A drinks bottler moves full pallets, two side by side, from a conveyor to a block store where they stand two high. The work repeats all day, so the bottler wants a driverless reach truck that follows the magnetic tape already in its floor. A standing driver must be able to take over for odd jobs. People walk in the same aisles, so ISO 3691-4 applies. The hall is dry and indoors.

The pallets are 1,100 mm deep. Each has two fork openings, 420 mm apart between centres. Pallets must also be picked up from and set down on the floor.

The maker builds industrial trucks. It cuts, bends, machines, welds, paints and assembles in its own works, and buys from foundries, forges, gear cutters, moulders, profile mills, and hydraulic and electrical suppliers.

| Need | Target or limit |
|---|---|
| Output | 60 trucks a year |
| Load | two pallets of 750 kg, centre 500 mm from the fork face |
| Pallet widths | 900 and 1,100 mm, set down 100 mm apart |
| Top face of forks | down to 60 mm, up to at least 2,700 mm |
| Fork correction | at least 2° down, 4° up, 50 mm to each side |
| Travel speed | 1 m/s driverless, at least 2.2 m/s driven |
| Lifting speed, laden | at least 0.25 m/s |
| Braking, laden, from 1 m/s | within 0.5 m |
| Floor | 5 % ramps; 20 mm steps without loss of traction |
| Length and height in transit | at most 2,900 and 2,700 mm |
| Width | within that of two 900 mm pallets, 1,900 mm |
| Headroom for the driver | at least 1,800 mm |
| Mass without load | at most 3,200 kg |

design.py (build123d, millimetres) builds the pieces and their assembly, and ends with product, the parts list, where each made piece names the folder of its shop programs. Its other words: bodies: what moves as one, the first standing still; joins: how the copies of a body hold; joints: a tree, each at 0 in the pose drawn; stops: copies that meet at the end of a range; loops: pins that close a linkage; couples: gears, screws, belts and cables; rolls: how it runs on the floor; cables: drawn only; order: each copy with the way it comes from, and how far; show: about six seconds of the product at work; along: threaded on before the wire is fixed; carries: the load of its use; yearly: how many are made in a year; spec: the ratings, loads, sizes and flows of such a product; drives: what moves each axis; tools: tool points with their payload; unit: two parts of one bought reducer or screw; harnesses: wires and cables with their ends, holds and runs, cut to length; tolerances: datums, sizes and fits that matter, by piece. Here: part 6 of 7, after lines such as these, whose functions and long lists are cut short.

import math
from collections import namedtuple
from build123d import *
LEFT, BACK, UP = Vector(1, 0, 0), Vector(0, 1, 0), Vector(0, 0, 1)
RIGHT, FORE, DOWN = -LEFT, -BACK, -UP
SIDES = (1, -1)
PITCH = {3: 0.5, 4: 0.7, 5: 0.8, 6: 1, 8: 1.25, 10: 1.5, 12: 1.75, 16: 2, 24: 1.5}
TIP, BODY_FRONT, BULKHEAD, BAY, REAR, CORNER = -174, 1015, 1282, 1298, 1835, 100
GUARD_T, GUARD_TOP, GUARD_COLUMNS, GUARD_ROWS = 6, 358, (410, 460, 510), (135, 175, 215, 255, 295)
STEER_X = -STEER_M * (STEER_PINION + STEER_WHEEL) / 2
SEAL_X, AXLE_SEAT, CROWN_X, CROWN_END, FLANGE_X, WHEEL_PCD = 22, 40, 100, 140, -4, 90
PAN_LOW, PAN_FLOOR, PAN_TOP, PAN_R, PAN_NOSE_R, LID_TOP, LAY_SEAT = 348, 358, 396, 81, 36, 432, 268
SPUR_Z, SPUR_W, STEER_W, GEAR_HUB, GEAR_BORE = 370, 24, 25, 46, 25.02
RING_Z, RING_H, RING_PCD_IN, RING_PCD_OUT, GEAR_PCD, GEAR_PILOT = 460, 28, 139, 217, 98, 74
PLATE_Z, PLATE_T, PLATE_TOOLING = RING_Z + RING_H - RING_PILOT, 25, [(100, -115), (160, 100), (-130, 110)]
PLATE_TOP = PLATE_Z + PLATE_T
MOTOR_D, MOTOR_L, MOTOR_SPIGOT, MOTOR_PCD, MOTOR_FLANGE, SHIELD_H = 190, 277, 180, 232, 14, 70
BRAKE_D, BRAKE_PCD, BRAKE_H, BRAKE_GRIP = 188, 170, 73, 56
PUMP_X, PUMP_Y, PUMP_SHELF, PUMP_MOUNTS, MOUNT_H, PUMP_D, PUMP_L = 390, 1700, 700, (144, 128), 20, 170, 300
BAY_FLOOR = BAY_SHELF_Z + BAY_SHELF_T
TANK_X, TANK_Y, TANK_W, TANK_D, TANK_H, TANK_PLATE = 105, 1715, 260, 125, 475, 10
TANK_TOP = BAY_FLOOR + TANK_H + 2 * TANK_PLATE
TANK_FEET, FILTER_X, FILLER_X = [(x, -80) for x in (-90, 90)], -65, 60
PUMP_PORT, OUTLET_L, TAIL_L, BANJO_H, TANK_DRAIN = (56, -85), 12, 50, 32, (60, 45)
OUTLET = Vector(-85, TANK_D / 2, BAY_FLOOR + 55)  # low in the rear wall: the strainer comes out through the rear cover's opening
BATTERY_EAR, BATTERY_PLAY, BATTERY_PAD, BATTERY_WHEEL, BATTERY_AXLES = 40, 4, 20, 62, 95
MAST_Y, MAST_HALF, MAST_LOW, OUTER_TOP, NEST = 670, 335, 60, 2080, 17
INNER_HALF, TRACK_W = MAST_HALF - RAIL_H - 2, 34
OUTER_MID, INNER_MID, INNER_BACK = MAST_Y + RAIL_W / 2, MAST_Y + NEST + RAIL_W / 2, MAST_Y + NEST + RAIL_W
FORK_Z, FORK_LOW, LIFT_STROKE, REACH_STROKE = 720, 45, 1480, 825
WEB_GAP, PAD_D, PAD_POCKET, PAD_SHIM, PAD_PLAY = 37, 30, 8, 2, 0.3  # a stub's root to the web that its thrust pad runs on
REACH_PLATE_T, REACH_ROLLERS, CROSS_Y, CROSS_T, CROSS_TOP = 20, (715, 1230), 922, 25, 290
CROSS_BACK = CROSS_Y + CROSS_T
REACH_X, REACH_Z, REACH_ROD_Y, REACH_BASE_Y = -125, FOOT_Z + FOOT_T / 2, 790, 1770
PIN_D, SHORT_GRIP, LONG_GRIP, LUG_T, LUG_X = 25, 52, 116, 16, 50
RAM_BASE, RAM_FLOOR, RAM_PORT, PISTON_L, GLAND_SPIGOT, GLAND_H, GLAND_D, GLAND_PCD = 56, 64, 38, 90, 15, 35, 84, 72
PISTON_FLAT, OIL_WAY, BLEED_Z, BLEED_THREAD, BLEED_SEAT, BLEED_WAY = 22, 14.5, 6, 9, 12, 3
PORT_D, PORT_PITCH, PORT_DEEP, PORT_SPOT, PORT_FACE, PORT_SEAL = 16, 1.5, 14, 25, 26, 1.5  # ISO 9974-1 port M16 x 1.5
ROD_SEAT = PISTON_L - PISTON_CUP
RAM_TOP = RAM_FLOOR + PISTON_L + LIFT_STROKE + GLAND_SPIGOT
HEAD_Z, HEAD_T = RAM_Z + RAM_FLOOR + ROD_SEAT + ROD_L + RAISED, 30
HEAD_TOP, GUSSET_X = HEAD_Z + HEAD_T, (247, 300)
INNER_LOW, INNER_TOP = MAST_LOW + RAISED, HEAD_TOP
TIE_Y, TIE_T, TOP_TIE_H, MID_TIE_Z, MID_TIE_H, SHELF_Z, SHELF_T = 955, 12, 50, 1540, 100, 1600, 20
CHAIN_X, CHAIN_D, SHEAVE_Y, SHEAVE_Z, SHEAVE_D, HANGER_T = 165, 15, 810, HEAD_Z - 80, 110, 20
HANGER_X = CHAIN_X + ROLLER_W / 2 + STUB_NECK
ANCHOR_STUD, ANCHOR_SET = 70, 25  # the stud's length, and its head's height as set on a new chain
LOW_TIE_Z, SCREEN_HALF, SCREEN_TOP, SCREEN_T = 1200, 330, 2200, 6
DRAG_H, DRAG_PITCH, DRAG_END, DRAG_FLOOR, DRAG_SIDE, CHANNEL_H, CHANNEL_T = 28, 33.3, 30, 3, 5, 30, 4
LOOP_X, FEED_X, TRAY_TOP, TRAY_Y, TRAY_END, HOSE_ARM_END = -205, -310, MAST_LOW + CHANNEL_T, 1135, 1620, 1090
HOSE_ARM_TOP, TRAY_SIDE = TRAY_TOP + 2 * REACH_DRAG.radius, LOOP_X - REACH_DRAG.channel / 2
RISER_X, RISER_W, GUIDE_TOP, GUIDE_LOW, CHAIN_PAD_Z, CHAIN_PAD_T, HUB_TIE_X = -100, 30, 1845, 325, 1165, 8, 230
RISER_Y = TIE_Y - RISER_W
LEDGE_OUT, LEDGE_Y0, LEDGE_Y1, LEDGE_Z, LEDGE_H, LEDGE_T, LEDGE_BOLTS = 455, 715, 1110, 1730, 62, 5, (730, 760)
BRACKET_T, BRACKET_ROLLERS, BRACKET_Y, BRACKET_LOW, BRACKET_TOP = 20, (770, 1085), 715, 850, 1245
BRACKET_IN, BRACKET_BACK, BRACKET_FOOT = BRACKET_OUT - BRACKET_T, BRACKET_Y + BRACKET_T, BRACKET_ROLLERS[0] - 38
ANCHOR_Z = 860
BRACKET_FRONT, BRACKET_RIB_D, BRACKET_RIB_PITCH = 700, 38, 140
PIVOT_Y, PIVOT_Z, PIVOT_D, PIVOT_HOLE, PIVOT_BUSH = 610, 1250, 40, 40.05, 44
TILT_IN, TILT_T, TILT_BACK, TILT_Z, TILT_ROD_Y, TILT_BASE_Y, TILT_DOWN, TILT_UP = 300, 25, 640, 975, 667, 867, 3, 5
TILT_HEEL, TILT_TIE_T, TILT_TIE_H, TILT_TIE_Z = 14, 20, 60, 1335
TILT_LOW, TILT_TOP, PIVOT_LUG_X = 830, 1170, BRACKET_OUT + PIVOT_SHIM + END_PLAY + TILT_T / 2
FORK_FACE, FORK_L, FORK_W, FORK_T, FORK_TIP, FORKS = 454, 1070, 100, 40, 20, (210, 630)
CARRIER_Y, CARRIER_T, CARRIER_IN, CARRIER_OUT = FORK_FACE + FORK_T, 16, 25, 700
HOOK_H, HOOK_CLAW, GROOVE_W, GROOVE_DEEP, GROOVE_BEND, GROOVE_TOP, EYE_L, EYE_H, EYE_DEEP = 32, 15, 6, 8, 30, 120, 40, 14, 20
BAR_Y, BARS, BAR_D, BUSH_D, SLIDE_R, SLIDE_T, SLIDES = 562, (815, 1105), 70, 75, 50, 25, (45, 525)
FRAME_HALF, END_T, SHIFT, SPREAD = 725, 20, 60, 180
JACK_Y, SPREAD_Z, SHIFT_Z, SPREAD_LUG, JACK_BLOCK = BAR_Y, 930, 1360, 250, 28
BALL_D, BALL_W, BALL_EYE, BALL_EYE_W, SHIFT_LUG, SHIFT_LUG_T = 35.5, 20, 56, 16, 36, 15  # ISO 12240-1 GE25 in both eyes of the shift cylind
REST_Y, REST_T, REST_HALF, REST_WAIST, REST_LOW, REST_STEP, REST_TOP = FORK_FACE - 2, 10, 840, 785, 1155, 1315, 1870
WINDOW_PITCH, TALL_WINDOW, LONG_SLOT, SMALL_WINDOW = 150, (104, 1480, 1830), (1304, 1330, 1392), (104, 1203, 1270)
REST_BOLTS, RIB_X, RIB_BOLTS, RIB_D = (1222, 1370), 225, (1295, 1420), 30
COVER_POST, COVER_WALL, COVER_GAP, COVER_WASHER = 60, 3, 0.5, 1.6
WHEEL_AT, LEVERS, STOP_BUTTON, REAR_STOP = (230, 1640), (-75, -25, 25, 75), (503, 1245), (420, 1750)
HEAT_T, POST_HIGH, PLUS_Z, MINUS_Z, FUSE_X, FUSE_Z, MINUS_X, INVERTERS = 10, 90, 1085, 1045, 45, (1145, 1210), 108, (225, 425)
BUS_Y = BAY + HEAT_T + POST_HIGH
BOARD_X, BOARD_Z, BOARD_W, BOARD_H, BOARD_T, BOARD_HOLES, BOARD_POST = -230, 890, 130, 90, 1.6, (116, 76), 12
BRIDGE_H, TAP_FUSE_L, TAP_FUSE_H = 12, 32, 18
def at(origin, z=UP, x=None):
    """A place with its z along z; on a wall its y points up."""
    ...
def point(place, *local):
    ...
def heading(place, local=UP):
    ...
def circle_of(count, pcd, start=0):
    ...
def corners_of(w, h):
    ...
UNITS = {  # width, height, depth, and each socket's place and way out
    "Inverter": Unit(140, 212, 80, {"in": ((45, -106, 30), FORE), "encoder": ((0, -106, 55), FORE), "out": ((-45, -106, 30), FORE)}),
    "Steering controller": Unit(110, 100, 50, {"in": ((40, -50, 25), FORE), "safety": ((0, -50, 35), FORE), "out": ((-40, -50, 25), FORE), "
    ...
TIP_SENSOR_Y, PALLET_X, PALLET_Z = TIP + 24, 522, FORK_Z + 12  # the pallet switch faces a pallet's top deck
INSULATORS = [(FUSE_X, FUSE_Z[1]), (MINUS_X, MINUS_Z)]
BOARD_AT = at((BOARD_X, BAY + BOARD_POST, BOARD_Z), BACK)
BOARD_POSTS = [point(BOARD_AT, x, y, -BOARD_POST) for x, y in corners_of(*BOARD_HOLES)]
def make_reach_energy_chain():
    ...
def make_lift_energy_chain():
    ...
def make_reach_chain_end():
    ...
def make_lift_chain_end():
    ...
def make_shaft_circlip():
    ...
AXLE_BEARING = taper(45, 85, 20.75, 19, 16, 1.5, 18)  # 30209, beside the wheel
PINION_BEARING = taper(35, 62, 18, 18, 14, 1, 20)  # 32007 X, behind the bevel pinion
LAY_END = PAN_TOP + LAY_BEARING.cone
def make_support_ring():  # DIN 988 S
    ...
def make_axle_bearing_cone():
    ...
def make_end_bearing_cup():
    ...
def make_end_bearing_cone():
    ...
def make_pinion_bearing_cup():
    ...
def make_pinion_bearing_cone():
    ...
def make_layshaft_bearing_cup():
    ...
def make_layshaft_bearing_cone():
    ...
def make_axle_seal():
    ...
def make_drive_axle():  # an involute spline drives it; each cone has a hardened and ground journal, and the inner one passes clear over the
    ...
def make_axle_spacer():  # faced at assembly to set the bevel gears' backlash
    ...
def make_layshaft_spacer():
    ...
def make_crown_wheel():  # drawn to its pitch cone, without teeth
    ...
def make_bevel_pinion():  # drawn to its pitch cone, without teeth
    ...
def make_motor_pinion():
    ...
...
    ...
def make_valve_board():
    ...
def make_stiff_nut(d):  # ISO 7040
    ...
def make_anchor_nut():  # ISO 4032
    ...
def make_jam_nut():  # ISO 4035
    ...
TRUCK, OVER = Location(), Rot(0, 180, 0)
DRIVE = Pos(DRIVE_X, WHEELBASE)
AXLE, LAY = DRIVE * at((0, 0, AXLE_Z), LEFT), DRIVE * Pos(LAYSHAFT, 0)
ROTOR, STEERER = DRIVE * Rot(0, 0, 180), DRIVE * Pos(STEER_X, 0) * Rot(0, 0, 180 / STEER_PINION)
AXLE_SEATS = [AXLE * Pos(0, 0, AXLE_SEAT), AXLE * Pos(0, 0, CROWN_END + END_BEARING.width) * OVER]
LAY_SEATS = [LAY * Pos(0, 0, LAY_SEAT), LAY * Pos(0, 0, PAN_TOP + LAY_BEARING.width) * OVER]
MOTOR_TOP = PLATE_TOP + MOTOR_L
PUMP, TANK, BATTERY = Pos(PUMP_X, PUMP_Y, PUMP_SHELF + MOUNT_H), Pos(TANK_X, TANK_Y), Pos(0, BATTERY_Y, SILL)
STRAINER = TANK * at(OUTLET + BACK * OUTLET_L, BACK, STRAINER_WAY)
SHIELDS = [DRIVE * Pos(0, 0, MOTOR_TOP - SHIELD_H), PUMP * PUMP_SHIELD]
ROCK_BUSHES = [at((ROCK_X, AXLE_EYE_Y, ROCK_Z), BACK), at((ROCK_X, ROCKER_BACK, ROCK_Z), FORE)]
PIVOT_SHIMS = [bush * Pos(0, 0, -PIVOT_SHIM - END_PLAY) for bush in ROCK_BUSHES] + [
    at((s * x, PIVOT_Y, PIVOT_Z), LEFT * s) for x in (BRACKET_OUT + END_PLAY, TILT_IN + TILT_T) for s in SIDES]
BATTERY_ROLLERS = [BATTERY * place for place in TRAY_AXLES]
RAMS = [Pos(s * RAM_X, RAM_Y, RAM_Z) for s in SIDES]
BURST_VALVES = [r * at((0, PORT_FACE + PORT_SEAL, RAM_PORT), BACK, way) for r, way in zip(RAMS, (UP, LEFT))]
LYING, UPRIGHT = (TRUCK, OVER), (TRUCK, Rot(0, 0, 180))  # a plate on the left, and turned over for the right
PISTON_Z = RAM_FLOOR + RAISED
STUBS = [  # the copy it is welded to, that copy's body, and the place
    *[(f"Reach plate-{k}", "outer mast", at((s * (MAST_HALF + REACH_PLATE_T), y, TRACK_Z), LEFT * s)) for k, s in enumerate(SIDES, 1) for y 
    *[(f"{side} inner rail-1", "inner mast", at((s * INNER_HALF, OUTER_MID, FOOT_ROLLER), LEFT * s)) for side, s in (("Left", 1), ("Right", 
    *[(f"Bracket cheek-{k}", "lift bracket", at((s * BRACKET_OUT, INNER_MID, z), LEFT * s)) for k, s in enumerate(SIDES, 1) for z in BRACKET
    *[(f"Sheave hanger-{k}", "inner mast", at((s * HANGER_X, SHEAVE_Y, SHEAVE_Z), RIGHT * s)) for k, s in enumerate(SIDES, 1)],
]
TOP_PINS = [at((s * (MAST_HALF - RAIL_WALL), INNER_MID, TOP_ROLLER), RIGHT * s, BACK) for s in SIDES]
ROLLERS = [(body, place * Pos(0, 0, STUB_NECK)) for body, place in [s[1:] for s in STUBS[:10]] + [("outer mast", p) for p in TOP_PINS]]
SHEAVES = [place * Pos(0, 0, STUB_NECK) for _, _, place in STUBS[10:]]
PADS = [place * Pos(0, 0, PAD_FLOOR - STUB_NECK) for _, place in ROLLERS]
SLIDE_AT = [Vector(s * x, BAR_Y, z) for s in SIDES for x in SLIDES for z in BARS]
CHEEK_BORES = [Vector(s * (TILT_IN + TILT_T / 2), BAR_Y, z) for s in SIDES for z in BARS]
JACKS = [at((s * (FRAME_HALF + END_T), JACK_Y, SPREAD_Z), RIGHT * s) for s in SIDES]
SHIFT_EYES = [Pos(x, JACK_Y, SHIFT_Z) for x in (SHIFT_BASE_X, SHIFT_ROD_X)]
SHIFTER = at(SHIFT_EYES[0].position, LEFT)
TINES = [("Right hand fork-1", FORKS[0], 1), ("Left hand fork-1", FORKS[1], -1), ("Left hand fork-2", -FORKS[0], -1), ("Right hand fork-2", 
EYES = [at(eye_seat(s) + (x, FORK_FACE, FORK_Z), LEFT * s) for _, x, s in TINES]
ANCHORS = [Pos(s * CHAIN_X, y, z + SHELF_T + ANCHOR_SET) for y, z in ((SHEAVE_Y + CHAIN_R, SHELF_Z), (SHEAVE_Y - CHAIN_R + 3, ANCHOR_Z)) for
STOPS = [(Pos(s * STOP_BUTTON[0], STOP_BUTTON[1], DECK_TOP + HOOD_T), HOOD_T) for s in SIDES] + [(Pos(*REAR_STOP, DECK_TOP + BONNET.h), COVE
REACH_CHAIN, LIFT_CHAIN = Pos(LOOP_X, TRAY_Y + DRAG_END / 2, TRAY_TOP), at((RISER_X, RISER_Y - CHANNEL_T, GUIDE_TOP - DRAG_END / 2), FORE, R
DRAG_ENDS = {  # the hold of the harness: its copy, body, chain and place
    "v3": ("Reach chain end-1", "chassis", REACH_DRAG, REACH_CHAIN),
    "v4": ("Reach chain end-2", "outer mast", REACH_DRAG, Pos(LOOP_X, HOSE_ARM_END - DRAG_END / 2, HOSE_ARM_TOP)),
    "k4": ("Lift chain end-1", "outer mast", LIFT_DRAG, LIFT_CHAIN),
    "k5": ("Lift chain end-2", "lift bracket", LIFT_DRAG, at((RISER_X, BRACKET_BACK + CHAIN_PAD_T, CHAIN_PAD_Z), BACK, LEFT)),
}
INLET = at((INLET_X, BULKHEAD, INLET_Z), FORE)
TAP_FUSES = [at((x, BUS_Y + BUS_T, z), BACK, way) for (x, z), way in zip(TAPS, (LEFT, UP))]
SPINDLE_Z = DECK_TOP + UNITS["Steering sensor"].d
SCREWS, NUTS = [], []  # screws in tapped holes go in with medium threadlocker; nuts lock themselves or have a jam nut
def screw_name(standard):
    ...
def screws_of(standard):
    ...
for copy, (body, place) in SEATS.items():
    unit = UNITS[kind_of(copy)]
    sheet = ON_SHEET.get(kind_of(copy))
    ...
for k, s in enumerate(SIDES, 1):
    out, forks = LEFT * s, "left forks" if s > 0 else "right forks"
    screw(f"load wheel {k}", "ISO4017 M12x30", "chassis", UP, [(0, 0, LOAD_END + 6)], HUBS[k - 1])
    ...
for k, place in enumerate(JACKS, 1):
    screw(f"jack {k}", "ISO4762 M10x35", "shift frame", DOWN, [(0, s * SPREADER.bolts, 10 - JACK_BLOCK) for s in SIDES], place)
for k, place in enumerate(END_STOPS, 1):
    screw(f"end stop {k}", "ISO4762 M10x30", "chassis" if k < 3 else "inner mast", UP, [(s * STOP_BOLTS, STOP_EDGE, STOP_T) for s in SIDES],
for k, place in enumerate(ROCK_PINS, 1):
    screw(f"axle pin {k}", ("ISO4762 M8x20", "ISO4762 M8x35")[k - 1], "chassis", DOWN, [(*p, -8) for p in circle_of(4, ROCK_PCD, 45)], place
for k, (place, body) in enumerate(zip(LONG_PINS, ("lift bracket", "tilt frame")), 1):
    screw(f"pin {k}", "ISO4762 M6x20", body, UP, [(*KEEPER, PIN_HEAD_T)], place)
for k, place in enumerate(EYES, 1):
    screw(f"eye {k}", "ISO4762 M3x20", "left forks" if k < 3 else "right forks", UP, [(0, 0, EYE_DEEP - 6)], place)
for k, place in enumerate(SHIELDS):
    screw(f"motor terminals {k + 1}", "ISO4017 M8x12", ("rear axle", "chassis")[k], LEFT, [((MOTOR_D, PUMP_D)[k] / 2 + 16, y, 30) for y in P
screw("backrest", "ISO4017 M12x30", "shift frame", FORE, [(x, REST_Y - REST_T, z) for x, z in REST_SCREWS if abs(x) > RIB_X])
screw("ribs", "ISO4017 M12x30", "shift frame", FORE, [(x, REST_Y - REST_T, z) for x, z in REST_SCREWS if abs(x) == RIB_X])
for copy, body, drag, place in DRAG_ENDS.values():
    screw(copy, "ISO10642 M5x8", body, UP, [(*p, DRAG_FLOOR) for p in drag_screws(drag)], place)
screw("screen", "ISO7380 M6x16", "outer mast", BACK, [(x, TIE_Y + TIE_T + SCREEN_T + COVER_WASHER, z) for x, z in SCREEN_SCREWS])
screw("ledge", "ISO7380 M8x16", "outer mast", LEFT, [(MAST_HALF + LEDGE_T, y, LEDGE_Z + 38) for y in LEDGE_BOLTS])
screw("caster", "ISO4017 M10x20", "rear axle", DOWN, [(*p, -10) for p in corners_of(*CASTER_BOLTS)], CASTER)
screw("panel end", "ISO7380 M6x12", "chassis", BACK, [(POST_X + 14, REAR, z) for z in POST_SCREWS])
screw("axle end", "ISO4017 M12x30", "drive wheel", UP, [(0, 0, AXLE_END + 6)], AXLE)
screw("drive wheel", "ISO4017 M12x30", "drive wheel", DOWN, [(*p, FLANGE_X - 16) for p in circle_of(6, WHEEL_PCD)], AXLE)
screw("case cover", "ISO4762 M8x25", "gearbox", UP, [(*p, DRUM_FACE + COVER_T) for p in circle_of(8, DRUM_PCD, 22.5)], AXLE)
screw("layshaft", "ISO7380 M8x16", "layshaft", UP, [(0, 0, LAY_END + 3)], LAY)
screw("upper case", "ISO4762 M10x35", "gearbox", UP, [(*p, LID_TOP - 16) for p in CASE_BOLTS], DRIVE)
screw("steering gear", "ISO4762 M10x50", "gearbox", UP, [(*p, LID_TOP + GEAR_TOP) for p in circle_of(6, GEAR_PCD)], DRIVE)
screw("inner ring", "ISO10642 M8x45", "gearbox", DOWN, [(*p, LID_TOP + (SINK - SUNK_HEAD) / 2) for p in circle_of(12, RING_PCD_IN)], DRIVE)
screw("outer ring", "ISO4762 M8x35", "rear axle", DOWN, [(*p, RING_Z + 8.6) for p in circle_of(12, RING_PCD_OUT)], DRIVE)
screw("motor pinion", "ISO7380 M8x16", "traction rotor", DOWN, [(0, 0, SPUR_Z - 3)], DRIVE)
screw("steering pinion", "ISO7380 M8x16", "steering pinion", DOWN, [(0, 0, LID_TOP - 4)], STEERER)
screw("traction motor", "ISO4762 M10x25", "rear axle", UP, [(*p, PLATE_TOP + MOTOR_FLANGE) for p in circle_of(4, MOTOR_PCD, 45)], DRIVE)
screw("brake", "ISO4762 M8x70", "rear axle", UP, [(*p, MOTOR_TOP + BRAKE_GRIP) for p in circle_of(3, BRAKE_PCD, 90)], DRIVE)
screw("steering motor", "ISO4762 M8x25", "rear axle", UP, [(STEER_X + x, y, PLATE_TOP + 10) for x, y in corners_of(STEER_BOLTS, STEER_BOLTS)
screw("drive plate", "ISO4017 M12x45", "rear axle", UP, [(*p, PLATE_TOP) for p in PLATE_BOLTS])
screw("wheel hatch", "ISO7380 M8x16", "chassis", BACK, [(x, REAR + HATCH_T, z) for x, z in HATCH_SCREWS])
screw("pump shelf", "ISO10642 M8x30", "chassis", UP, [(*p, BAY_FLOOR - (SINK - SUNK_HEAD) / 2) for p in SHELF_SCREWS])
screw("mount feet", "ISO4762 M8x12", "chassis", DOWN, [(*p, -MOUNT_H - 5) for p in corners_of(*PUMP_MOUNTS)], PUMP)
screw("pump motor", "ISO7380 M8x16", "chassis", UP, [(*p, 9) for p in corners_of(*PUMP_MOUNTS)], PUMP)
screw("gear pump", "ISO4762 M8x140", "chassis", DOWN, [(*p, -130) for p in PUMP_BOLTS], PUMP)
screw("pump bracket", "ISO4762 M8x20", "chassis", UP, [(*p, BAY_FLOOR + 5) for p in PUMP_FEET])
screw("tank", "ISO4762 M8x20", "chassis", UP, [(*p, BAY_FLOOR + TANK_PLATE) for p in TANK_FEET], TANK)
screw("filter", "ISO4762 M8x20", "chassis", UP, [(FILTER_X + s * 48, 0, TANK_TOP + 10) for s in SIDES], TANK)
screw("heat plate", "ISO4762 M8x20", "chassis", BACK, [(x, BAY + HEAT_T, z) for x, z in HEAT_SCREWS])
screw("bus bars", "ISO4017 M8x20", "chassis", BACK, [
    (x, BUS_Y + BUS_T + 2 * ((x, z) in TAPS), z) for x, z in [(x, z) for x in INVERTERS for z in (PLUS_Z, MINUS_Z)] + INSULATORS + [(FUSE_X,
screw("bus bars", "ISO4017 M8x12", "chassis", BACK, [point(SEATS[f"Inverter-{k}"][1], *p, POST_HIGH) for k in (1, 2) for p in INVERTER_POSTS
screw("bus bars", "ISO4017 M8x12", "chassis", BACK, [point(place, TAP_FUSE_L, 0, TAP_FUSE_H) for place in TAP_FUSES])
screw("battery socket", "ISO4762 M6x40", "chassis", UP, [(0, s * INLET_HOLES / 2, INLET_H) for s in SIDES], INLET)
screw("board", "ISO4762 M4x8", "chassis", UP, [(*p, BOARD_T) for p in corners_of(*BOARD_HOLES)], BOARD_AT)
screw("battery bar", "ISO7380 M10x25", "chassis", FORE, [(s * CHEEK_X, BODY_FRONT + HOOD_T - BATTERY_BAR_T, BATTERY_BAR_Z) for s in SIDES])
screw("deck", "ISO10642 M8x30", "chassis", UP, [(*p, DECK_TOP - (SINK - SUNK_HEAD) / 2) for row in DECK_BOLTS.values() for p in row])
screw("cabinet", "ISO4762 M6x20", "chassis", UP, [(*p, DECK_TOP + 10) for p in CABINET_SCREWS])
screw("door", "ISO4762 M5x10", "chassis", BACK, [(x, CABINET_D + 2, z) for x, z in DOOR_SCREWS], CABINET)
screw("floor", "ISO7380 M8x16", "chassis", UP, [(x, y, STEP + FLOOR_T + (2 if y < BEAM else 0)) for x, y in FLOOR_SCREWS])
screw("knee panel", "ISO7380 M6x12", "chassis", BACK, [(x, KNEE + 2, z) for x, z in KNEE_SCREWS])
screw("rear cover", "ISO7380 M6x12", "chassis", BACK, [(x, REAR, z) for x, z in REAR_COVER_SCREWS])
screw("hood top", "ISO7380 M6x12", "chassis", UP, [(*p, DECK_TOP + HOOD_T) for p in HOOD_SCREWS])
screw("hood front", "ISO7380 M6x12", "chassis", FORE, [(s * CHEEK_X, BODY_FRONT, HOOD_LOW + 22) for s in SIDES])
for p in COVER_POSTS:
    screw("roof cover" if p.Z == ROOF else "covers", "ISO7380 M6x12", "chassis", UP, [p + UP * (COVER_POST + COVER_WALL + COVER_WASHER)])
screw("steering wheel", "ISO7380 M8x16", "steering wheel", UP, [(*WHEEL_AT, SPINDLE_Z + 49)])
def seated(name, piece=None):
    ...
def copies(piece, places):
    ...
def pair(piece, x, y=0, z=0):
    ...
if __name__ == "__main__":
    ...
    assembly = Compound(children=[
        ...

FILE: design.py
        AXLE_SEATS[0] * make_axle_bearing_cone(),  # Axle bearing cone-1
        AXLE_SEATS[1] * make_end_bearing_cup(),  # End bearing cup-1
        AXLE_SEATS[1] * make_end_bearing_cone(),  # End bearing cone-1
        LAY_SEATS[0] * make_pinion_bearing_cup(),  # Pinion bearing cup-1
        LAY_SEATS[0] * make_pinion_bearing_cone(),  # Pinion bearing cone-1
        LAY_SEATS[1] * make_layshaft_bearing_cup(),  # Layshaft bearing cup-1
        LAY_SEATS[1] * make_layshaft_bearing_cone(),  # Layshaft bearing cone-1
        AXLE * Pos(0, 0, SEAL_X) * make_axle_seal(),  # Axle seal-1
        AXLE * make_drive_axle(),  # Drive axle-1
        AXLE * Pos(0, 0, AXLE_SEAT + AXLE_BEARING.width) * make_axle_spacer(),  # Axle spacer-1
        AXLE * make_crown_wheel(),  # Crown wheel-1
        AXLE * make_drive_hub(),  # Drive hub-1
        AXLE * make_drive_tyre(),  # Drive tyre-1
        LAY * make_bevel_pinion(),  # Bevel pinion-1
        LAY * Pos(0, 0, SPUR_Z + SPUR_W) * make_support_ring(),  # Support ring-1
        LAY * Pos(0, 0, LAY_SEAT + PINION_BEARING.width) * make_layshaft_spacer(),  # Layshaft spacer-1
        LAY * Pos(0, 0, SPUR_Z + 1) * make_spur_wheel(),  # Spur wheel-1
        ROTOR * Pos(0, 0, SPUR_Z) * make_motor_pinion(),  # Motor pinion-1
        STEERER * Pos(0, 0, LID_TOP - 1) * make_steering_pinion(),  # Steering pinion-1
        *copies(make_shaft_washer(), [LAY * Pos(0, 0, LAY_END), DRIVE * Pos(0, 0, SPUR_Z - 3), STEERER * Pos(0, 0, LID_TOP - 4)]),  # Shaft washer
        DRIVE * Pos(0, 0, LID_TOP) * make_steering_gear(),  # Steering gear-1
        DRIVE * Pos(0, 0, RING_Z) * make_slewing_inner_ring(),  # Slewing inner ring-1
        DRIVE * Pos(0, 0, RING_Z) * make_slewing_outer_ring(),  # Slewing outer ring-1
        DRIVE * Pos(0, 0, PLATE_Z) * make_drive_plate(),  # Drive plate-1
        DRIVE * Pos(0, 0, PLATE_TOP) * make_traction_stator(),  # Traction stator-1
        SHIELDS[0] * make_traction_shield(),  # Traction shield-1
        ROTOR * Pos(0, 0, PLATE_TOP) * make_traction_rotor(),  # Traction rotor-1
        DRIVE * Pos(0, 0, MOTOR_TOP) * make_brake_body(),  # Brake-1
        ROTOR * Pos(0, 0, MOTOR_TOP) * make_brake_disc(),  # Brake disc-1
        DRIVE * Pos(STEER_X, 0, PLATE_TOP) * make_steering_motor(),  # Steering motor-1
        STEERER * Pos(0, 0, PLATE_TOP) * make_steering_shaft(),  # Steering shaft-1
        Pos(PUMP_X, PUMP_Y, BAY_FLOOR) * make_pump_bracket(),  # Pump bracket-1
        *copies(make_rubber_mount(), [PUMP * Pos(*p, -MOUNT_H) for p in corners_of(*PUMP_MOUNTS)]),  # Rubber mount
        PUMP * make_pump_motor(),  # Pump motor-1
        PUMP * make_gear_pump(),  # Gear pump-1
        TANK * Pos(0, 0, BAY_FLOOR) * make_tank_floor(),  # Tank floor-1
        TANK * Pos(0, 0, BAY_FLOOR + TANK_PLATE) * UPRIGHT[1] * make_outlet_wall(),  # Outlet wall-1
        TANK * Pos(0, 0, BAY_FLOOR + TANK_PLATE) * make_tank_wall(),  # Tank wall-1
        TANK * Pos(0, 0, TANK_TOP - TANK_PLATE) * make_tank_lid(),  # Tank lid-1
        TANK * Pos(FILTER_X, 0, TANK_TOP) * make_return_filter(),  # Return filter-1
        TANK * Pos(FILLER_X, 0, TANK_TOP) * make_filler_cap(),  # Filler cap-1
        TANK * at(OUTLET, BACK) * make_tank_outlet(),  # Tank outlet-1
        STRAINER * make_suction_strainer(),  # Suction strainer-1
        BATTERY * make_battery_tray(),  # Battery tray-1
        BATTERY * make_battery_cells(),  # Battery cells-1
        *copies(make_battery_roller_stud(), BATTERY_ROLLERS),  # Battery roller stud
        *copies(make_battery_roller(), BATTERY_ROLLERS),  # Battery roller
        Pos(MAST_HALF, OUTER_MID) * make_left_outer_rail(),  # Left outer rail-1
        Pos(-MAST_HALF, OUTER_MID) * make_right_outer_rail(),  # Right outer rail-1
        *pair(make_reach_plate(), MAST_HALF + REACH_PLATE_T / 2),  # Reach plate
        TRUCK * make_cross_plate(),  # Cross plate-1
        *copies(make_foot_plate(), [Pos(0, 0, REACH_Z) * t for t in LYING]),  # Foot plate
        Pos(0, 0, OUTER_TOP - TOP_TIE_H) * make_top_tie(),  # Top tie-1
        Pos(0, 0, MID_TIE_Z) * make_middle_tie(),  # Middle tie-1
        Pos(0, TIE_Y + TIE_T) * make_mast_screen(),  # Mast screen-1
        *copies(make_anchor_shelf(), [Pos(0, 0, SHELF_Z + SHELF_T / 2) * t for t in LYING]),  # Anchor shelf
        Pos(0, 0, LOW_TIE_Z) * make_top_tie(),  # Low tie-1
        Pos(RISER_X, RISER_Y + RISER_W / 2, CROSS_TOP) * make_hose_riser(),  # Hose riser-1
        Pos(RISER_X, TIE_Y - RISER_W / 2, GUIDE_TOP - DRAG_END) * make_riser_plug(),  # Riser plug-1
        at((RISER_X, RISER_Y, GUIDE_TOP), DOWN) * make_chain_guide(),  # Chain guide-1
        at((RISER_X, BRACKET_BACK, CHAIN_PAD_Z), BACK) * make_chain_pad(),  # Chain pad-1
        *copies(make_reach_chain_end(), [DRAG_ENDS[hold][3] for hold in ("v3", "v4")]),  # Reach chain end
        *copies(make_lift_chain_end(), [DRAG_ENDS[hold][3] for hold in ("k4", "k5")]),  # Lift chain end
        REACH_CHAIN * make_reach_energy_chain(),  # Reach energy chain-1
        LIFT_CHAIN * make_lift_energy_chain(),  # Lift energy chain-1
        Pos(LOOP_X, CROSS_BACK, HOSE_ARM_TOP) * make_hose_arm(),  # Hose arm-1
        Pos(55, REST_Y, LONG_SLOT[2] + 10) * make_hose_stay(),  # Hose stay-1
        Pos(MAST_HALF, 0, LEDGE_Z) * make_mast_ledge(),  # Mast ledge-1
        *copies(make_roller_stub(), [s[2] for s in STUBS]),  # Roller stub
        *copies(make_top_roller_pin(), TOP_PINS),  # Top roller pin
        *copies(make_roller_inner(), [r[1] for r in ROLLERS]),  # Roller inner ring
        *copies(make_roller(), [r[1] for r in ROLLERS]),  # Roller
        *copies(make_pad_shim(), PADS),  # Pad shim
        *copies(make_thrust_pad(), [p * Pos(0, 0, PAD_SHIM) for p in PADS]),  # Thrust pad
        *copies(make_sheave_inner(), SHEAVES),  # Sheave inner ring
        *copies(make_sheave(), SHEAVES),  # Sheave
        *copies(make_shaft_circlip(), [p * Pos(0, 0, CLIP_Z + 0.05) for p in [s[2] for s in STUBS] + TOP_PINS] + [at((s * (SHAFT_HALF + 0.05), PIVOT_Y, PIVOT_Z), LEFT * s) for s in SIDES]),  # Shaft circlip
        *copies(make_chain_anchor(), ANCHORS),  # Chain anchor
        *copies(make_anchor_nut(), [a * Pos(0, 0, -ANCHOR_SET - SHELF_T) * OVER for a in ANCHORS]),  # Anchor nut

        *copies(make_jam_nut(), [a * Pos(0, 0, -ANCHOR_SET) for a in ANCHORS]),  # Jam nut
        Pos(REACH_X, 0, REACH_Z) * make_reach_barrel(),  # Reach barrel-1
        Pos(REACH_X, 0, REACH_Z) * make_reach_rod(),  # Reach rod-1
        *copies(make_ram_base(), RAMS),  # Ram base
        *copies(make_ram_tube(), [r * Pos(0, 0, RAM_BASE) for r in RAMS]),  # Ram tube
        *copies(make_ram_collar(), [r * Pos(0, 0, RAM_TOP - 15) for r in RAMS]),  # Ram collar
        *copies(make_ram_gland(), [r * Pos(0, 0, RAM_TOP) for r in RAMS]),  # Ram gland
        *copies(make_ram_piston(), [r * Pos(0, 0, PISTON_Z) for r in RAMS]),  # Ram piston
        *copies(make_ram_rod(), [r * Pos(0, 0, PISTON_Z + ROD_SEAT) for r in RAMS]),  # Ram rod
        *copies(make_rod_seal(), [r * Pos(0, 0, RAM_TOP + 13) for r in RAMS]),  # Rod seal
        *copies(make_wiper(), [r * Pos(0, 0, RAM_TOP + GLAND_H - 5) for r in RAMS]),  # Wiper
        *copies(make_o_ring(), [r * Pos(0, 0, RAM_TOP - 7) for r in RAMS]),  # Gland O ring
        *copies(make_bleed_screw(), [r * at((0, GLAND_D / 2, RAM_TOP + BLEED_Z), BACK) for r in RAMS]),  # Bleed screw
        *copies(make_port_seal(), [r * at((0, PORT_FACE, RAM_PORT), BACK) for r in RAMS]),  # Port seal
        *copies(make_burst_valve(), BURST_VALVES),  # Burst valve
        Pos(INNER_HALF, INNER_MID, INNER_LOW) * make_left_inner_rail(),  # Left inner rail-1
        Pos(-INNER_HALF, INNER_MID, INNER_LOW) * make_right_inner_rail(),  # Right inner rail-1
        *copies(make_head_gusset(), [Pos(s * x, INNER_BACK, HEAD_Z) for s in SIDES for x in GUSSET_X]),  # Head gusset
        TRUCK * make_head_plate(),  # Head plate-1
        *pair(make_sheave_hanger(), HANGER_X + HANGER_T / 2, SHEAVE_Y, SHEAVE_Z),  # Sheave hanger
        Pos(0, INNER_BACK, INNER_LOW + 95) * make_foot_tie(),  # Foot tie-1
        *pair(make_bracket_cheek(), BRACKET_IN + BRACKET_T / 2),  # Bracket cheek
        TRUCK * make_bracket_plate(),  # Bracket plate-1
        *copies(make_bracket_rib(), [Pos(0, 0, TILT_Z + s * BRACKET_RIB_PITCH / 2) for s in SIDES]),  # Bracket rib
        *copies(make_long_lug(), [at((s * LUG_X, TILT_BASE_Y, TILT_Z), LEFT, BACK) for s in SIDES]),  # Long lug
        *copies(make_anchor_lug(), [Pos(0, 0, ANCHOR_Z + SHELF_T / 2) * t for t in LYING]),  # Anchor lug
        *copies(make_pivot_bush(), [at((s * BRACKET_IN, PIVOT_Y, PIVOT_Z), LEFT * s) for s in SIDES] + ROCK_BUSHES),  # Pivot bush
        at((0, PIVOT_Y, PIVOT_Z), LEFT) * make_tilt_shaft(),  # Tilt shaft-1
        *copies(make_pivot_shim(), PIVOT_SHIMS),  # Pivot shim
        *pair(make_pivot_lug(), PIVOT_LUG_X),  # Pivot lug
        Pos(0, TILT_BASE_Y, TILT_Z) * make_tilt_barrel(),  # Tilt barrel-1
        Pos(0, TILT_BASE_Y, TILT_Z) * make_tilt_rod(),  # Tilt rod-1
        *pair(make_tilt_cheek(), TILT_IN + TILT_T / 2),  # Tilt cheek
        TRUCK * make_tilt_plate(),  # Tilt plate-1
        Pos(0, JACK_Y, TILT_TIE_Z) * make_tilt_tie(),  # Tilt tie-1
        *copies(make_slide_bush(), [at(p + RIGHT * SLIDE_T / 2, LEFT) for p in SLIDE_AT + CHEEK_BORES]),  # Slide bush
        *copies(make_guide_bar(), [at((0, BAR_Y, z), LEFT) for z in BARS]),  # Guide bar
        *pair(make_end_plate(), FRAME_HALF + END_T / 2),  # End plate
        *copies(make_spread_barrel(), JACKS),  # Spread barrel
        *copies(make_spread_rod(), JACKS),  # Spread rod
        SHIFTER * make_shift_barrel(),  # Shift barrel-1
        SHIFTER * make_shift_rod(),  # Shift rod-1
        *copies(make_shift_ball(), SHIFT_EYES),  # Shift ball
        *copies(make_shift_lug(), [eye * turn * Pos(0, 0, s * (SHORT_GRIP - SHIFT_LUG_T) / 2) for eye, turn in zip(SHIFT_EYES, UPRIGHT) for s in SIDES]),  # Shift lug
        *copies(make_fork_carrier(), [Pos(0, CARRIER_Y + CARRIER_T / 2) * t for t in UPRIGHT]),  # Fork carrier
        *copies(make_slide_lug(), [at(p, LEFT, BACK) for p in SLIDE_AT]),  # Slide lug
        *copies(make_spread_lug(), [at((s * (SPREAD_LUG - 10), JACK_Y, SPREAD_Z), LEFT, BACK) for s in SIDES]),  # Spread lug
        *copies(make_left_hand_fork(), [Pos(x, FORK_FACE, FORK_Z) for _, x, s in TINES if s < 0]),  # Left hand fork
        *copies(make_right_hand_fork(), [Pos(x, FORK_FACE, FORK_Z) for _, x, s in TINES if s > 0]),  # Right hand fork
        *copies(make_fork_eye(), EYES),  # Fork eye
        TRUCK * make_backrest(),  # Backrest-1
        *pair(make_backrest_rib(), RIB_X, REST_Y),  # Backrest rib
        *pair(make_backrest_edge(), REST_HALF - 16, REST_Y),  # Backrest edge
        *seated("Inverter", make_inverter()),  # Inverter
        *seated("Contactor", make_contactor()),  # Contactor
        *seated("Valve block", make_valve_block()),  # Valve block
        *seated("Laser scanner", make_laser_scanner()),  # Laser scanner
        *seated("Mode panel", make_mode_panel()),  # Mode panel
        *seated("Lever unit", make_lever_unit()),  # Lever unit
        *seated("Mast camera", make_mast_camera()),  # Mast camera
        *seated("Steering controller"),  # Steering controller
        *seated("Fuse box"),  # Fuse box
        *seated("DC converter"),  # DC converter
        *seated("Branch fuses"),  # Branch fuses
        *seated("Guidance computer"),  # Guidance computer
        *seated("Safety controller"),  # Safety controller
        *seated("Side sensor"),  # Side sensor
        *seated("Tip sensor"),  # Tip sensor
        *copies(make_tip_transducer(), [at((s * GUARD_COLUMNS[1], TIP_SENSOR_Y - UNITS["Tip sensor"].h / 2, GUARD_ROWS[1]), FORE) for s in SIDES]),  # Tip transducer
        *seated("Rear scanner", low_scanner("Rear scanner")),  # Rear scanner
        *seated("Flank scanner", low_scanner("Flank scanner")),  # Flank scanner
        *seated("Guide sensor"),  # Guide sensor
        *seated("Wire encoder"),  # Wire encoder
        *seated("Optical link"),  # Optical link
        *seated("Lamp housing"),  # Lamp housing
        *seated("Display"),  # Display
        *seated("Radio"),  # Radio
        *seated("Roof sensor"),  # Roof sensor
        *seated("Steering sensor"),  # Steering sensor
        *seated("Pedal"),  # Pedal
        *seated("Mast hub"),  # Mast hub
        *seated("Lowering valve"),  # Lowering valve
        *seated("Tilt valve"),  # Tilt valve
        *seated("Selector valve"),  # Selector valve
        *seated("Sensor splitter"),  # Sensor splitter
        *seated("Pallet switch"),  # Pallet switch
        *seated("Side sensor", Pos(0, 0, UNITS["Side sensor"].d) * make_side_sensor_window()),  # Side sensor window
        *seated("Lamp housing", Pos(0, 0, UNITS["Lamp housing"].d) * make_lamp_lens()),  # Lamp lens
        Pos(*WHEEL_AT, SPINDLE_Z) * make_wheel_spindle(),  # Wheel spindle-1
        Pos(*WHEEL_AT, SPINDLE_Z + 25) * make_steering_wheel(),  # Steering wheel-1
        *copies(make_stop_button(), [p for p, _ in STOPS]),  # Stop button
        *copies(make_stop_head(), [p for p, _ in STOPS]),  # Stop head
        *copies(make_stop_nut(), [p * Pos(0, 0, -t - 6) for p, t in STOPS]),  # Stop nut
        TRUCK * make_heat_plate(),  # Heat plate-1
        Pos(0, BUS_Y, PLUS_Z) * make_plus_bar(),  # Plus bar-1
        Pos(0, BUS_Y, MINUS_Z) * make_minus_bar(),  # Minus bar-1
        at((FUSE_X, BUS_Y, sum(FUSE_Z) / 2), BACK) * make_main_fuse(),  # Main fuse-1
        TAP_FUSES[0] * make_tap_fuse(),  # Feed fuse-1
        TAP_FUSES[1] * make_tap_fuse(),  # Precharge fuse-1
        INLET * make_battery_socket(),  # Battery socket-1
        *copies(make_insulator(), [at((x, BAY, z), BACK) for x, z in INSULATORS]),  # Insulator
        *copies(make_board_post(), [at(p, BACK) for p in BOARD_POSTS]),  # Board post
        BOARD_AT * make_valve_board(),  # Valve board-1
        *copies(make_stiff_nut(5), [n.place for n in NUTS if n.standard == "M5"]),  # Stiff nut M5
        *copies(make_stiff_nut(6), [n.place for n in NUTS if n.standard == "M6"]),  # Stiff nut M6
        *screws_of("ISO10642 M5x8"),  # Countersunk screw M5x8
        *screws_of("ISO10642 M8x30"),  # Countersunk screw M8x30
        *screws_of("ISO10642 M8x45"),  # Countersunk screw M8x45
        *screws_of("ISO4017 M8x12"),  # Hexagon bolt M8x12
        *screws_of("ISO4017 M8x20"),  # Hexagon bolt M8x20
        *screws_of("ISO4017 M10x20"),  # Hexagon bolt M10x20
        *screws_of("ISO4017 M12x25"),  # Hexagon bolt M12x25
        *screws_of("ISO4017 M12x30"),  # Hexagon bolt M12x30
        *screws_of("ISO4017 M12x35"),  # Hexagon bolt M12x35
        *screws_of("ISO4017 M12x45"),  # Hexagon bolt M12x45
        *screws_of("ISO4017 M16x45"),  # Hexagon bolt M16x45
        *screws_of("ISO4762 M3x20"),  # Cap screw M3x20
        *screws_of("ISO4762 M4x8"),  # Cap screw M4x8
        *screws_of("ISO4762 M5x10"),  # Cap screw M5x10
        *screws_of("ISO4762 M6x20"),  # Cap screw M6x20
        *screws_of("ISO4762 M6x40"),  # Cap screw M6x40
        *screws_of("ISO4762 M6x45"),  # Cap screw M6x45
        *screws_of("ISO4762 M8x12"),  # Cap screw M8x12
        *screws_of("ISO4762 M8x16"),  # Cap screw M8x16
        *screws_of("ISO4762 M8x20"),  # Cap screw M8x20
        *screws_of("ISO4762 M8x25"),  # Cap screw M8x25
        *screws_of("ISO4762 M8x35"),  # Cap screw M8x35
        *screws_of("ISO4762 M8x70"),  # Cap screw M8x70
        *screws_of("ISO4762 M8x140"),  # Cap screw M8x140
        *screws_of("ISO4762 M10x25"),  # Cap screw M10x25
        *screws_of("ISO4762 M10x30"),  # Cap screw M10x30
        *screws_of("ISO4762 M10x35"),  # Cap screw M10x35
        *screws_of("ISO4762 M10x50"),  # Cap screw M10x50
        *screws_of("ISO4762 M12x45"),  # Cap screw M12x45
        *screws_of("ISO7380 M5x16"),  # Button screw M5x16
        *screws_of("ISO7380 M6x12"),  # Button screw M6x12
        *screws_of("ISO7380 M6x16"),  # Button screw M6x16
        *screws_of("ISO7380 M8x12"),  # Button screw M8x12
        *screws_of("ISO7380 M8x16"),  # Button screw M8x16
        *screws_of("ISO7380 M10x25"),  # Button screw M10x25
    ])

# ---------------------------------------------------------------- pieces

S235, S355, DC01, C45, ALLOY = "mild steel S235", "structural steel S355", "steel DC01", "steel C45", "alloy steel 42CrMo4"
FRAME, BLACK, CREAM, GREY, PALE = "#23262e paint", "#141414 paint", "#e4dfc6 paint", "#a29e96 paint", "#dfddd2 paint"
MADE = [
    (S355, FRAME, "Bulkhead, Leg web, Leg rail, Leg side, Leg top, Fender, Battery floor, Body cheek, Battery bar, Rear beam, Partition, Rear post, Drive bearer, Floor bearer, "
                  "Floor lug, Hose tray, Arm end, Reach lug, Short lug, Stub axle, Reach stop, Caster arm, Deck, Deck apron, Floor plate, Drive plate, "
                  "Upper case, Case cover, Side post, Shelf bearer, Pump shelf, Bump stop, Axle beam, Axle eye, Side bearer, Wheel hatch"),
    (S235, FRAME, "Skirt, Tie bridge, Pump bracket, Tank wall, Outlet wall, Tank outlet, Tank floor, Tank lid, Scanner housing, Housing lid, Scanner visor, Scanner guard, Knee panel"),
    (S355, BLACK, "Sensor arm, Wired pillar, Pillar, Pillar shoe, Stay, Stay shoe, Roof plate, Roof bar, Roof gusset, Left outer rail, Right outer rail, Reach plate, Cross plate, "
                  "Foot plate, Anchor shelf, Roller stub, Ram base, Ram tube, Ram collar, Left inner rail, Right inner rail, Head plate, Sheave hanger, "
                  "Foot tie, Bracket cheek, Bracket plate, Long lug, Anchor lug, Pivot lug, Tilt cheek, Tilt plate, End plate, Fork carrier, Slide lug, Spread lug, "
                  "Shift lug, Head gusset, Pillar gusset, Bracket rib, Tilt tie"),
    (S235, BLACK, "Roof rim, Sensor perch, Cabinet, Cabinet floor, Cabinet top, Cabinet door, Top tie, Middle tie, Hose riser, Hose arm, Mast ledge, Chain guide, Chain pad"),
    ("PC", "clear", "Mast screen"),
    (S235, CREAM, "Left panel, Right panel, Rear cover, Hood"),
    (S235, PALE, "Tip guard"),
    (S355, GREY, "Backrest, Backrest rib, Backrest edge, Hose stay"),
    ("phosphor bronze", "bronze", "Thrust pad"),
    (ALLOY, "blackened steel", "Short pin, Shift pin, Long pin, Drive axle, Steering gear, Top roller pin, Tilt shaft, Front axle pin, Rear axle pin"),
    (S355, "blackened steel", "Pin flag"),
    (ALLOY, "chrome", "Ram rod, Guide bar"),
    (C45, "blackened steel", "Load hub, Wheel spacer, Axle spacer, Layshaft spacer, End washer, Axle washer, Shaft washer, Seal sleeve"),
    ("case-hardening steel 16MnCr5", "steel", "Spur wheel, Motor pinion, Steering pinion"),
    ("ductile iron", FRAME, "Gear case"),
    ("cast iron", "blackened steel", "Ram gland, Ram piston"),
    ("ABS", "#26262a plastic", "Dash cover, Bay cover, Roof cover"),
    ("rubber NBR", "black rubber", "Floor mat"),
    ("aluminium 5052-H32", "aluminium", "Heat plate"),
    ("copper", "copper", "Plus bar, Minus bar"),
    ("FR4", "green", "Valve board"),
]


def threads(d, depth, points, along, male=False, pitch=None):
    return [{"male": male, "d": d, "pitch": pitch or PITCH[d], "from": Vector(p), "to": Vector(p) + along * depth} for p in points]


def post_threads(length, d):
    return threads(d, 1.5 * d, [(0, 0, 0)], DOWN, True) + threads(d, 2.25 * d, [(0, 0, length)], DOWN)


def terminal_threads(d, on=TRUCK):
    return threads(8, 16, [point(on, d / 2 + 16, y, 30) for y in PHASES], heading(on, RIGHT))


STEEL, RING, ZINC, CHROME, PAINTED = ("steel", "steel"), ("bearing steel", "ground steel"), ("steel", "zinc steel"), ("steel", "chrome"), ("steel", BLACK)
ALUMINIUM, PLASTIC, NBR, TREAD = ("aluminium", "aluminium"), ("PC", "black plastic"), ("rubber NBR", "black rubber"), ("polyurethane on steel", "#38342c plastic")
FILLED = ("PA6-GF30", "black plastic")
BOUGHT = {  # what is ordered: its pieces, each with material and finish, grams and threads
    "press-on tyre 250 x 105 - 180, polyurethane, 2200 kg": [("Load tyre", TREAD, 5200)],
    "press-on tyre 343 x 114 - 260, polyurethane, 2400 kg": [("Drive tyre", TREAD, 9300)],
    "cast wheel centre 260 x 110, pilot 50, 6 holes on 90": [("Drive hub", ("ductile iron", FRAME), 13400)],
    "ball bearing 6210-2RS, 50 x 90 x 20": [("Wheel bearing inner ring", RING, 260), ("Wheel bearing outer ring", RING, 200)],
    "twin wheel swivel castor 150, polyurethane, 1200 kg": [("Caster plate", ZINC, 1500), ("Caster swivel", ZINC, 2400), ("Caster wheel", TREAD, 2200)],
    "shaft circlip DIN 471 25 x 1.2": [("Pin circlip", ("spring steel", "blackened steel"), 2)],
    "shaft circlip DIN 471 40 x 1.75": [("Shaft circlip", ("spring steel", "blackened steel"), 6)],
    "wrapped plain bush 40 x 44 x 20, steel-backed PTFE": [("Pivot bush", STEEL, 41)],
    "wrapped plain bush 70 x 75 x 25, steel-backed PTFE": [("Slide bush", STEEL, 108)],
    "steering wheel 234 with knob, 20 mm bore with a flat": [("Steering wheel", ("PA6", "black plastic"), 520)],
    "back pad 420 x 250 x 60, integral foam, self-adhesive": [("Back pad", ("foam", "black rubber"), 900)],
    "hexagon standoff M6 x 60, male-female": [("Cover post", ZINC, 65, post_threads(COVER_POST, 6))],
    "rubber washer 6.4 x 18 x 1.6, nbr": [("Cover washer", NBR, 0.5)],
    "rubber grommet for an 18 mm hole in 6 mm plate, nbr": [("Grommet", NBR, 2)],
    "rubber grommet for a 30 mm hole in 16 mm plate, nbr": [("Bulkhead grommet", NBR, 5)],
    "rubber grommet for a 30 mm hole in 10 mm plate, nbr": [("Skirt grommet", NBR, 4)],
    "rubber grommet for a 30 mm hole in 5 mm plate, nbr": [("Pillar grommet", NBR, 3)],
    "rubber grommet strip for 16 mm plate, nbr, cut to length": [("Edge trim", NBR, 19)],
    "hexagon standoff M4 x 12, male-female": [("Board post", ZINC, 4, post_threads(BOARD_POST, 4))],
    "busbar standoff insulator M8 x 100": [("Insulator", ("bakelite", "#8a2a1e plastic"), 140, post_threads(BUS_Y - BAY, 8))],
    "screw plug M12 with sealing ring": [("Oil plug", ZINC, 11, threads(12, 8, [(0, 0, 0)], DOWN, True))],
    "taper roller bearing 30209, 45 x 85 x 20.75": [("Axle bearing cup", RING, 150), ("Axle bearing cone", RING, 325)],
    "taper roller bearing 30207, 35 x 72 x 18.25": [("End bearing cup", RING, 108), ("End bearing cone", RING, 217)],
    "taper roller bearing 32007 X, 35 x 62 x 18": [("Pinion bearing cup", RING, 65), ("Pinion bearing cone", RING, 158)],
    "taper roller bearing 30205, 25 x 52 x 16.25": [("Layshaft bearing cup", RING, 52), ("Layshaft bearing cone", RING, 100)],
    "shim washer DIN 988 56 x 72 x 0.5": [("Axle shim", STEEL, 6)],
    "shim washer DIN 988 50 x 62 x 0.5": [("Pinion shim", STEEL, 4)],
    "support washer DIN 988 S 25 x 35 x 2": [("Support ring", STEEL, 7)],
    "shim washer DIN 988 42 x 52 x 0.5": [("Layshaft shim", STEEL, 3)],
    "rotary shaft seal 55 x 72 x 8, type A, nbr": [("Axle seal", NBR, 25)],
    "rotary shaft seal 65 x 80 x 8, type A, nbr": [("Input seal", NBR, 24)],
    "gearbox breather plug M12 with sealing ring": [("Breather", ZINC, 30, threads(12, 10, [(0, 0, 0)], DOWN, True))],
    "shim washers DIN 988 20 x 28, pack of 2 mm": [("Pad shim", STEEL, 5)],
    "shim washers DIN 988 40 x 50, pack of 5 mm": [("Pivot shim", STEEL, 27)],
    "copper sealing ring DIN 7603 A 16 x 22 x 1.5": [("Port seal", ("copper", "copper"), 2)],
    "spiral bevel reducer set 6:41, module 4, lapped pair, both splined": [("Crown wheel", STEEL, 2620), ("Bevel pinion", STEEL, 1150, threads(8, 18, [(0, 0, LAY_END - 0.5)], DOWN))],
    "bolted crossed roller bearing 115 x 240 x 28, static 135 kN": [
        ("Slewing outer ring", RING, 3971), ("Slewing inner ring", RING, 2829, threads(8, RING_H, circle_of(12, RING_PCD_IN), UP))],
    "AC traction motor 48 V 4 kW 2630 rpm with two speed sensors": [
        ("Traction stator", PAINTED, 22000), ("Traction rotor", STEEL, 12000, threads(8, 18, [(0, 0, SPUR_Z + 0.5 - PLATE_TOP)], UP)),
        ("Traction shield", ALUMINIUM, 3000, terminal_threads(MOTOR_D) + threads(8, 18, [(*p, SHIELD_H) for p in circle_of(3, BRAKE_PCD, 90)], DOWN))],
    "spring-applied brake 75 N m, 24 V 55 W, bore 25, 188 x 73": [("Brake", ZINC, 8600), ("Brake disc", STEEL, 700)],
    "brushless planetary gear motor 48 V 450 W, 50:1, 65 N m, with spring-applied brake 2 N m and multi-turn absolute encoder": [
        ("Steering motor", ALUMINIUM, 6700), ("Steering shaft", STEEL, 600, threads(8, 18, [(0, 0, LID_TOP - 0.5 - PLATE_TOP)], UP))],
    "rubber buffer 30 x 20, M8 female both ends": [("Rubber mount", NBR, 35, threads(8, 9, [(0, 0, 0)], UP) + threads(8, 9, [(0, 0, MOUNT_H)], DOWN))],
    "AC pump motor 48 V 9 kW S3 15 % with speed sensor": [
        ("Pump motor", PAINTED, 31500, terminal_threads(PUMP_D, PUMP_SHIELD) + threads(8, 14, PUMP_BOLTS, UP))],
    "gear pump 12 cm3, 250 bar, tang drive, with 60 degree inlet elbow union DN19": [("Gear pump", ALUMINIUM, 3350)],
    "suction strainer M24 x 1.5 with sealing ring and swivel elbow union DN19": [("Suction strainer", ZINC, 290, threads(24, OUTLET_L, [(0, 0, 0)], DOWN, True))],
    "tank-top return filter 40 l/min": [("Return filter", ALUMINIUM, 900)],
    "filler and breather cap M24 x 1.5": [("Filler cap", ("PA6", "#d8341c plastic"), 50, threads(24, 10, [(0, 0, 0)], DOWN, True))],
    "lead-acid traction battery 48 V 280 Ah, 24 cells in a steel roll-out tray": [
        ("Battery tray", ("steel", FRAME), 62000, [t for place in TRAY_AXLES for t in threads(16, BATTERY_PAD, [place.position], heading(place, DOWN))]),
        ("Battery cells", ("PP", "#4a4644 plastic"), 420000)],
    "stud track roller bearing 62 x 18, sealed, stud M16": [("Battery roller stud", RING, 120, threads(16, 18, [(0, 0, 0)], DOWN, True)), ("Battery roller", RING, 330)],
    **{f"forged fork arm 100 x 40 x 1070, ISO 2328 class 2A, 1000 kg, sensor pocket and cable groove {hand.lower()}": [
        (f"{hand} hand fork", (ALLOY, PALE), 46500, threads(3, 8, [eye_seat(s)], RIGHT * s) + threads(16, HOOK_H, [FORK_LOCK], UP))] for hand, s in (("Left", -1), ("Right", 1))},
    "mast roller bearing 40 x 89.6 x 30, sealed": [("Roller inner ring", RING, 330), ("Roller", RING, 680)],
    "leaf chain sheave bearing 40 x 110 x 30 for BL544, sealed": [("Sheave inner ring", RING, 330), ("Sheave", RING, 1550)],
    "energy chain 64 x 28, R90, with separators and end links with tie combs": [("Reach energy chain", FILLED, 900), ("Reach chain end", FILLED, 18)],
    "energy chain 48 x 28, R75, with separators and end links with tie combs": [("Lift energy chain", FILLED, 1150), ("Lift chain end", FILLED, 16)],
    "ribbed plug for square tube 30 x 2": [("Riser plug", ("LDPE", "black plastic"), 5)],
    "leaf chain anchor bolt M16 for BL544": [("Chain anchor", ZINC, 210, threads(16, ANCHOR_STUD, [(0, 0, 0)], DOWN, True))],
    "hydraulic cylinder 50/30 x 825, cushioned, fork ends for 25 mm pins, 210 bar": [("Reach barrel", PAINTED, 8500), ("Reach rod", CHROME, 5900)],
    "hydraulic cylinder 63/35 x 40, eye ends for 25 mm pins, 210 bar, with stroke sensor": [("Tilt barrel", PAINTED, 3100), ("Tilt rod", CHROME, 2200)],
    "hydraulic cylinder 32/20 x 180, flanged, 210 bar, with stroke sensor": [("Spread barrel", PAINTED, 2600), ("Spread rod", CHROME, 760, threads(12, 28, [(0, 0, SPREAD_END)], DOWN))],
    "hydraulic cylinder 40/20 x 120, eyes with spherical plain bearings GE25, 210 bar, with stroke sensor": [
        ("Shift barrel", PAINTED, 2200), ("Shift rod", CHROME, 880), ("Shift ball", RING, 62)],
    "hydraulic rod seal 40 x 50 x 7, nbr u-cup": [("Rod seal", NBR, 5)],
    "rod wiper seal 40 x 48 x 5, nbr": [("Wiper", NBR, 3)],
    "bleed screw M6 with cone seat": [("Bleed screw", ZINC, 5, threads(6, 7, [(0, 0, 0)], DOWN, True))],
    "hose burst valve M16 x 1.5 in a banjo elbow": [("Burst valve", ZINC, 260, threads(PORT_D, 12, [(0, 0, 0)], DOWN, True, PORT_PITCH))],
    "photoelectric sensor 24 V 0.5 W with lead": [("Fork eye", PLASTIC, 20)],
    "AC motor inverter 48 V 350 A, CAN": [("Inverter", PLASTIC, 2900, threads(8, 18, [(*p, POST_HIGH) for p in INVERTER_POSTS], DOWN))],
    "main contactor 48 V 250 A, coil 24 V, with mirror contact": [("Contactor", PLASTIC, 900, threads(8, 18, [(*p, BUS_Y - BAY) for p in CONTACTOR_POSTS], DOWN))],
    "battery connector SB175, 48 V 175 A, with crimped leads": [("Battery socket", ("PC", "#1f4fa8 plastic"), 140)],
    "bolt-on fuse 250 A 80 V": [("Main fuse", ("copper", "copper"), 50)],
    "proportional valve block, 3 sections, 40 l/min, relief valve 210 bar, reach ports 140 bar, coils 24 V": [("Valve block", STEEL, 11000)],
    "safety laser scanner 24 V 6 W, 270 degrees, switched fields": [("Laser scanner", PLASTIC, 500)],
    "safety laser scanner 24 V 6 W, 270 degrees, switched fields, wall mount": [("Rear scanner", PLASTIC, 600)],
    "safety laser scanner 24 V 6 W, 270 degrees, switched fields, wall mount, front socket": [("Flank scanner", PLASTIC, 600)],
    "mode panel 24 V with key switch, start and reset buttons and sounder": [("Mode panel", PLASTIC, 1100)],
    "lever unit 24 V, four sprung fingertip levers": [("Lever unit", PLASTIC, 700)],
    "pallet camera 24 V 4 W on a stalk": [("Mast camera", PLASTIC, 900)],
    "steering motor controller 48 V 30 A, CAN, safe stop, safe brake control and safe angle output": [("Steering controller", PLASTIC, 600)],
    "fuse and relay box 58 V: key relay 30 A, fuses of 15, 10, 3 and 2 A, precharge resistor 33 ohm": [("Fuse box", PLASTIC, 320)],
    "DC/DC converter 48 V to 24 V 300 W": [("DC converter", ALUMINIUM, 950)],
    "blade fuse box 32 V, seven ways: 7.5, 4 and 3 A, and four of 2 A": [("Branch fuses", PLASTIC, 180)],
    **{f"stud-mounted fuse holder M8 with fuse {amps} A 58 V": [(name, ("copper", "copper"), 45, threads(8, TAP_FUSE_H - 2, [(TAP_FUSE_L, 0, TAP_FUSE_H)], DOWN))]
       for name, amps in (("Feed fuse", 40), ("Precharge fuse", 5))},
    "vehicle guidance computer 24 V 25 W": [("Guidance computer", ALUMINIUM, 1900)],
    "safety controller 24 V 8 W, two channels": [("Safety controller", ("PC", "#e3b505 plastic"), 800)],
    "side area sensor 24 V 4 W": [("Side sensor", ("PC", "#252c4e plastic"), 900), ("Side sensor window", PLASTIC, 100)],
    "safety ultrasonic sensor 24 V 1 W, PL d, two OSSD outputs, range 2.5 m": [("Tip sensor", PLASTIC, 85), ("Tip transducer", PLASTIC, 5)],
    "magnetic guide and floor marker sensor 24 V 2 W": [("Guide sensor", PLASTIC, 350)],
    "draw-wire encoder 2 m, 24 V": [("Wire encoder", PLASTIC, 450)],
    "optical data link 24 V 2 W": [("Optical link", PLASTIC, 400)],
    "LED signal lamp 24 V 2 W, green": [("Lamp housing", PLASTIC, 120), ("Lamp lens", ("PC", "#27d045 plastic"), 20)],
    "overhead display unit 24 V 7 W": [("Display", PLASTIC, 2200)],
    "wireless LAN client 24 V 4 W with aerial": [("Radio", PLASTIC, 400)],
    "overhead obstacle sensor 24 V 3 W": [("Roof sensor", PLASTIC, 180)],
    "steering wheel encoder 24 V with friction": [("Steering sensor", PLASTIC, 600), ("Wheel spindle", STEEL, 100, threads(8, 18, [(0, 0, 45)], DOWN))],
    "foot switch 24 V, two channels": [("Pedal", PLASTIC, 600)],
    "CAN input module 24 V 3 W, sensor ports limited to 0.5 A each": [("Mast hub", PLASTIC, 800)],
    "lowering flow valve with tee, 40 l/min": [("Lowering valve", ZINC, 1800)],
    "solenoid valve 4/3 with load holding and CAN driver, sensor ports limited to 0.5 A each, 24 V, 210 bar": [("Tilt valve", PAINTED, 3200)],
    "solenoid valve bank, two closed-centre 4/3 sections, with flow divider and CAN driver, sensor ports limited to 0.5 A each, 24 V, 210 bar": [("Selector valve", PAINTED, 4800)],
    "sensor splitter box 24 V, 3 x M8": [("Sensor splitter", PLASTIC, 130)],
    "pallet presence sensor 24 V 0.5 W": [("Pallet switch", PLASTIC, 60)],
    "compact one-piece emergency stop, 40 mm mushroom, 22 mm bush, latching, 2 NC, 24 V": [
        ("Stop button", ("PA6", "#e3b505 plastic"), 42, threads(22, 15, [(0, 0, -0.5)], DOWN, True, 1.5)), ("Stop head", ("PA6", "#d8341c plastic"), 14),
        ("Stop nut", PLASTIC, 4, threads(22, 6, [(0, 0, 0)], UP, False, 1.5))],
}
PIECES = {name: {"folder": name.lower().replace(" ", "_"), "material": material, "finish": finish} for material, finish, names in MADE for name in names.split(", ")}
PIECES["Lift stop"] = PIECES["Reach stop"] | {"finish": BLACK}
PIECES["Low tie"] = PIECES["Top tie"]
for ordered, parts in BOUGHT.items():
    for name, (material, finish), grams, *tapping in parts:
        PIECES[name] = {"bought": ordered, "material": material, "finish": finish, "grams": grams} | ({"threads": tapping[0]} if tapping else {})

PIECES |= {screw_name(s.standard): {"bought": s.standard} for s in SCREWS}
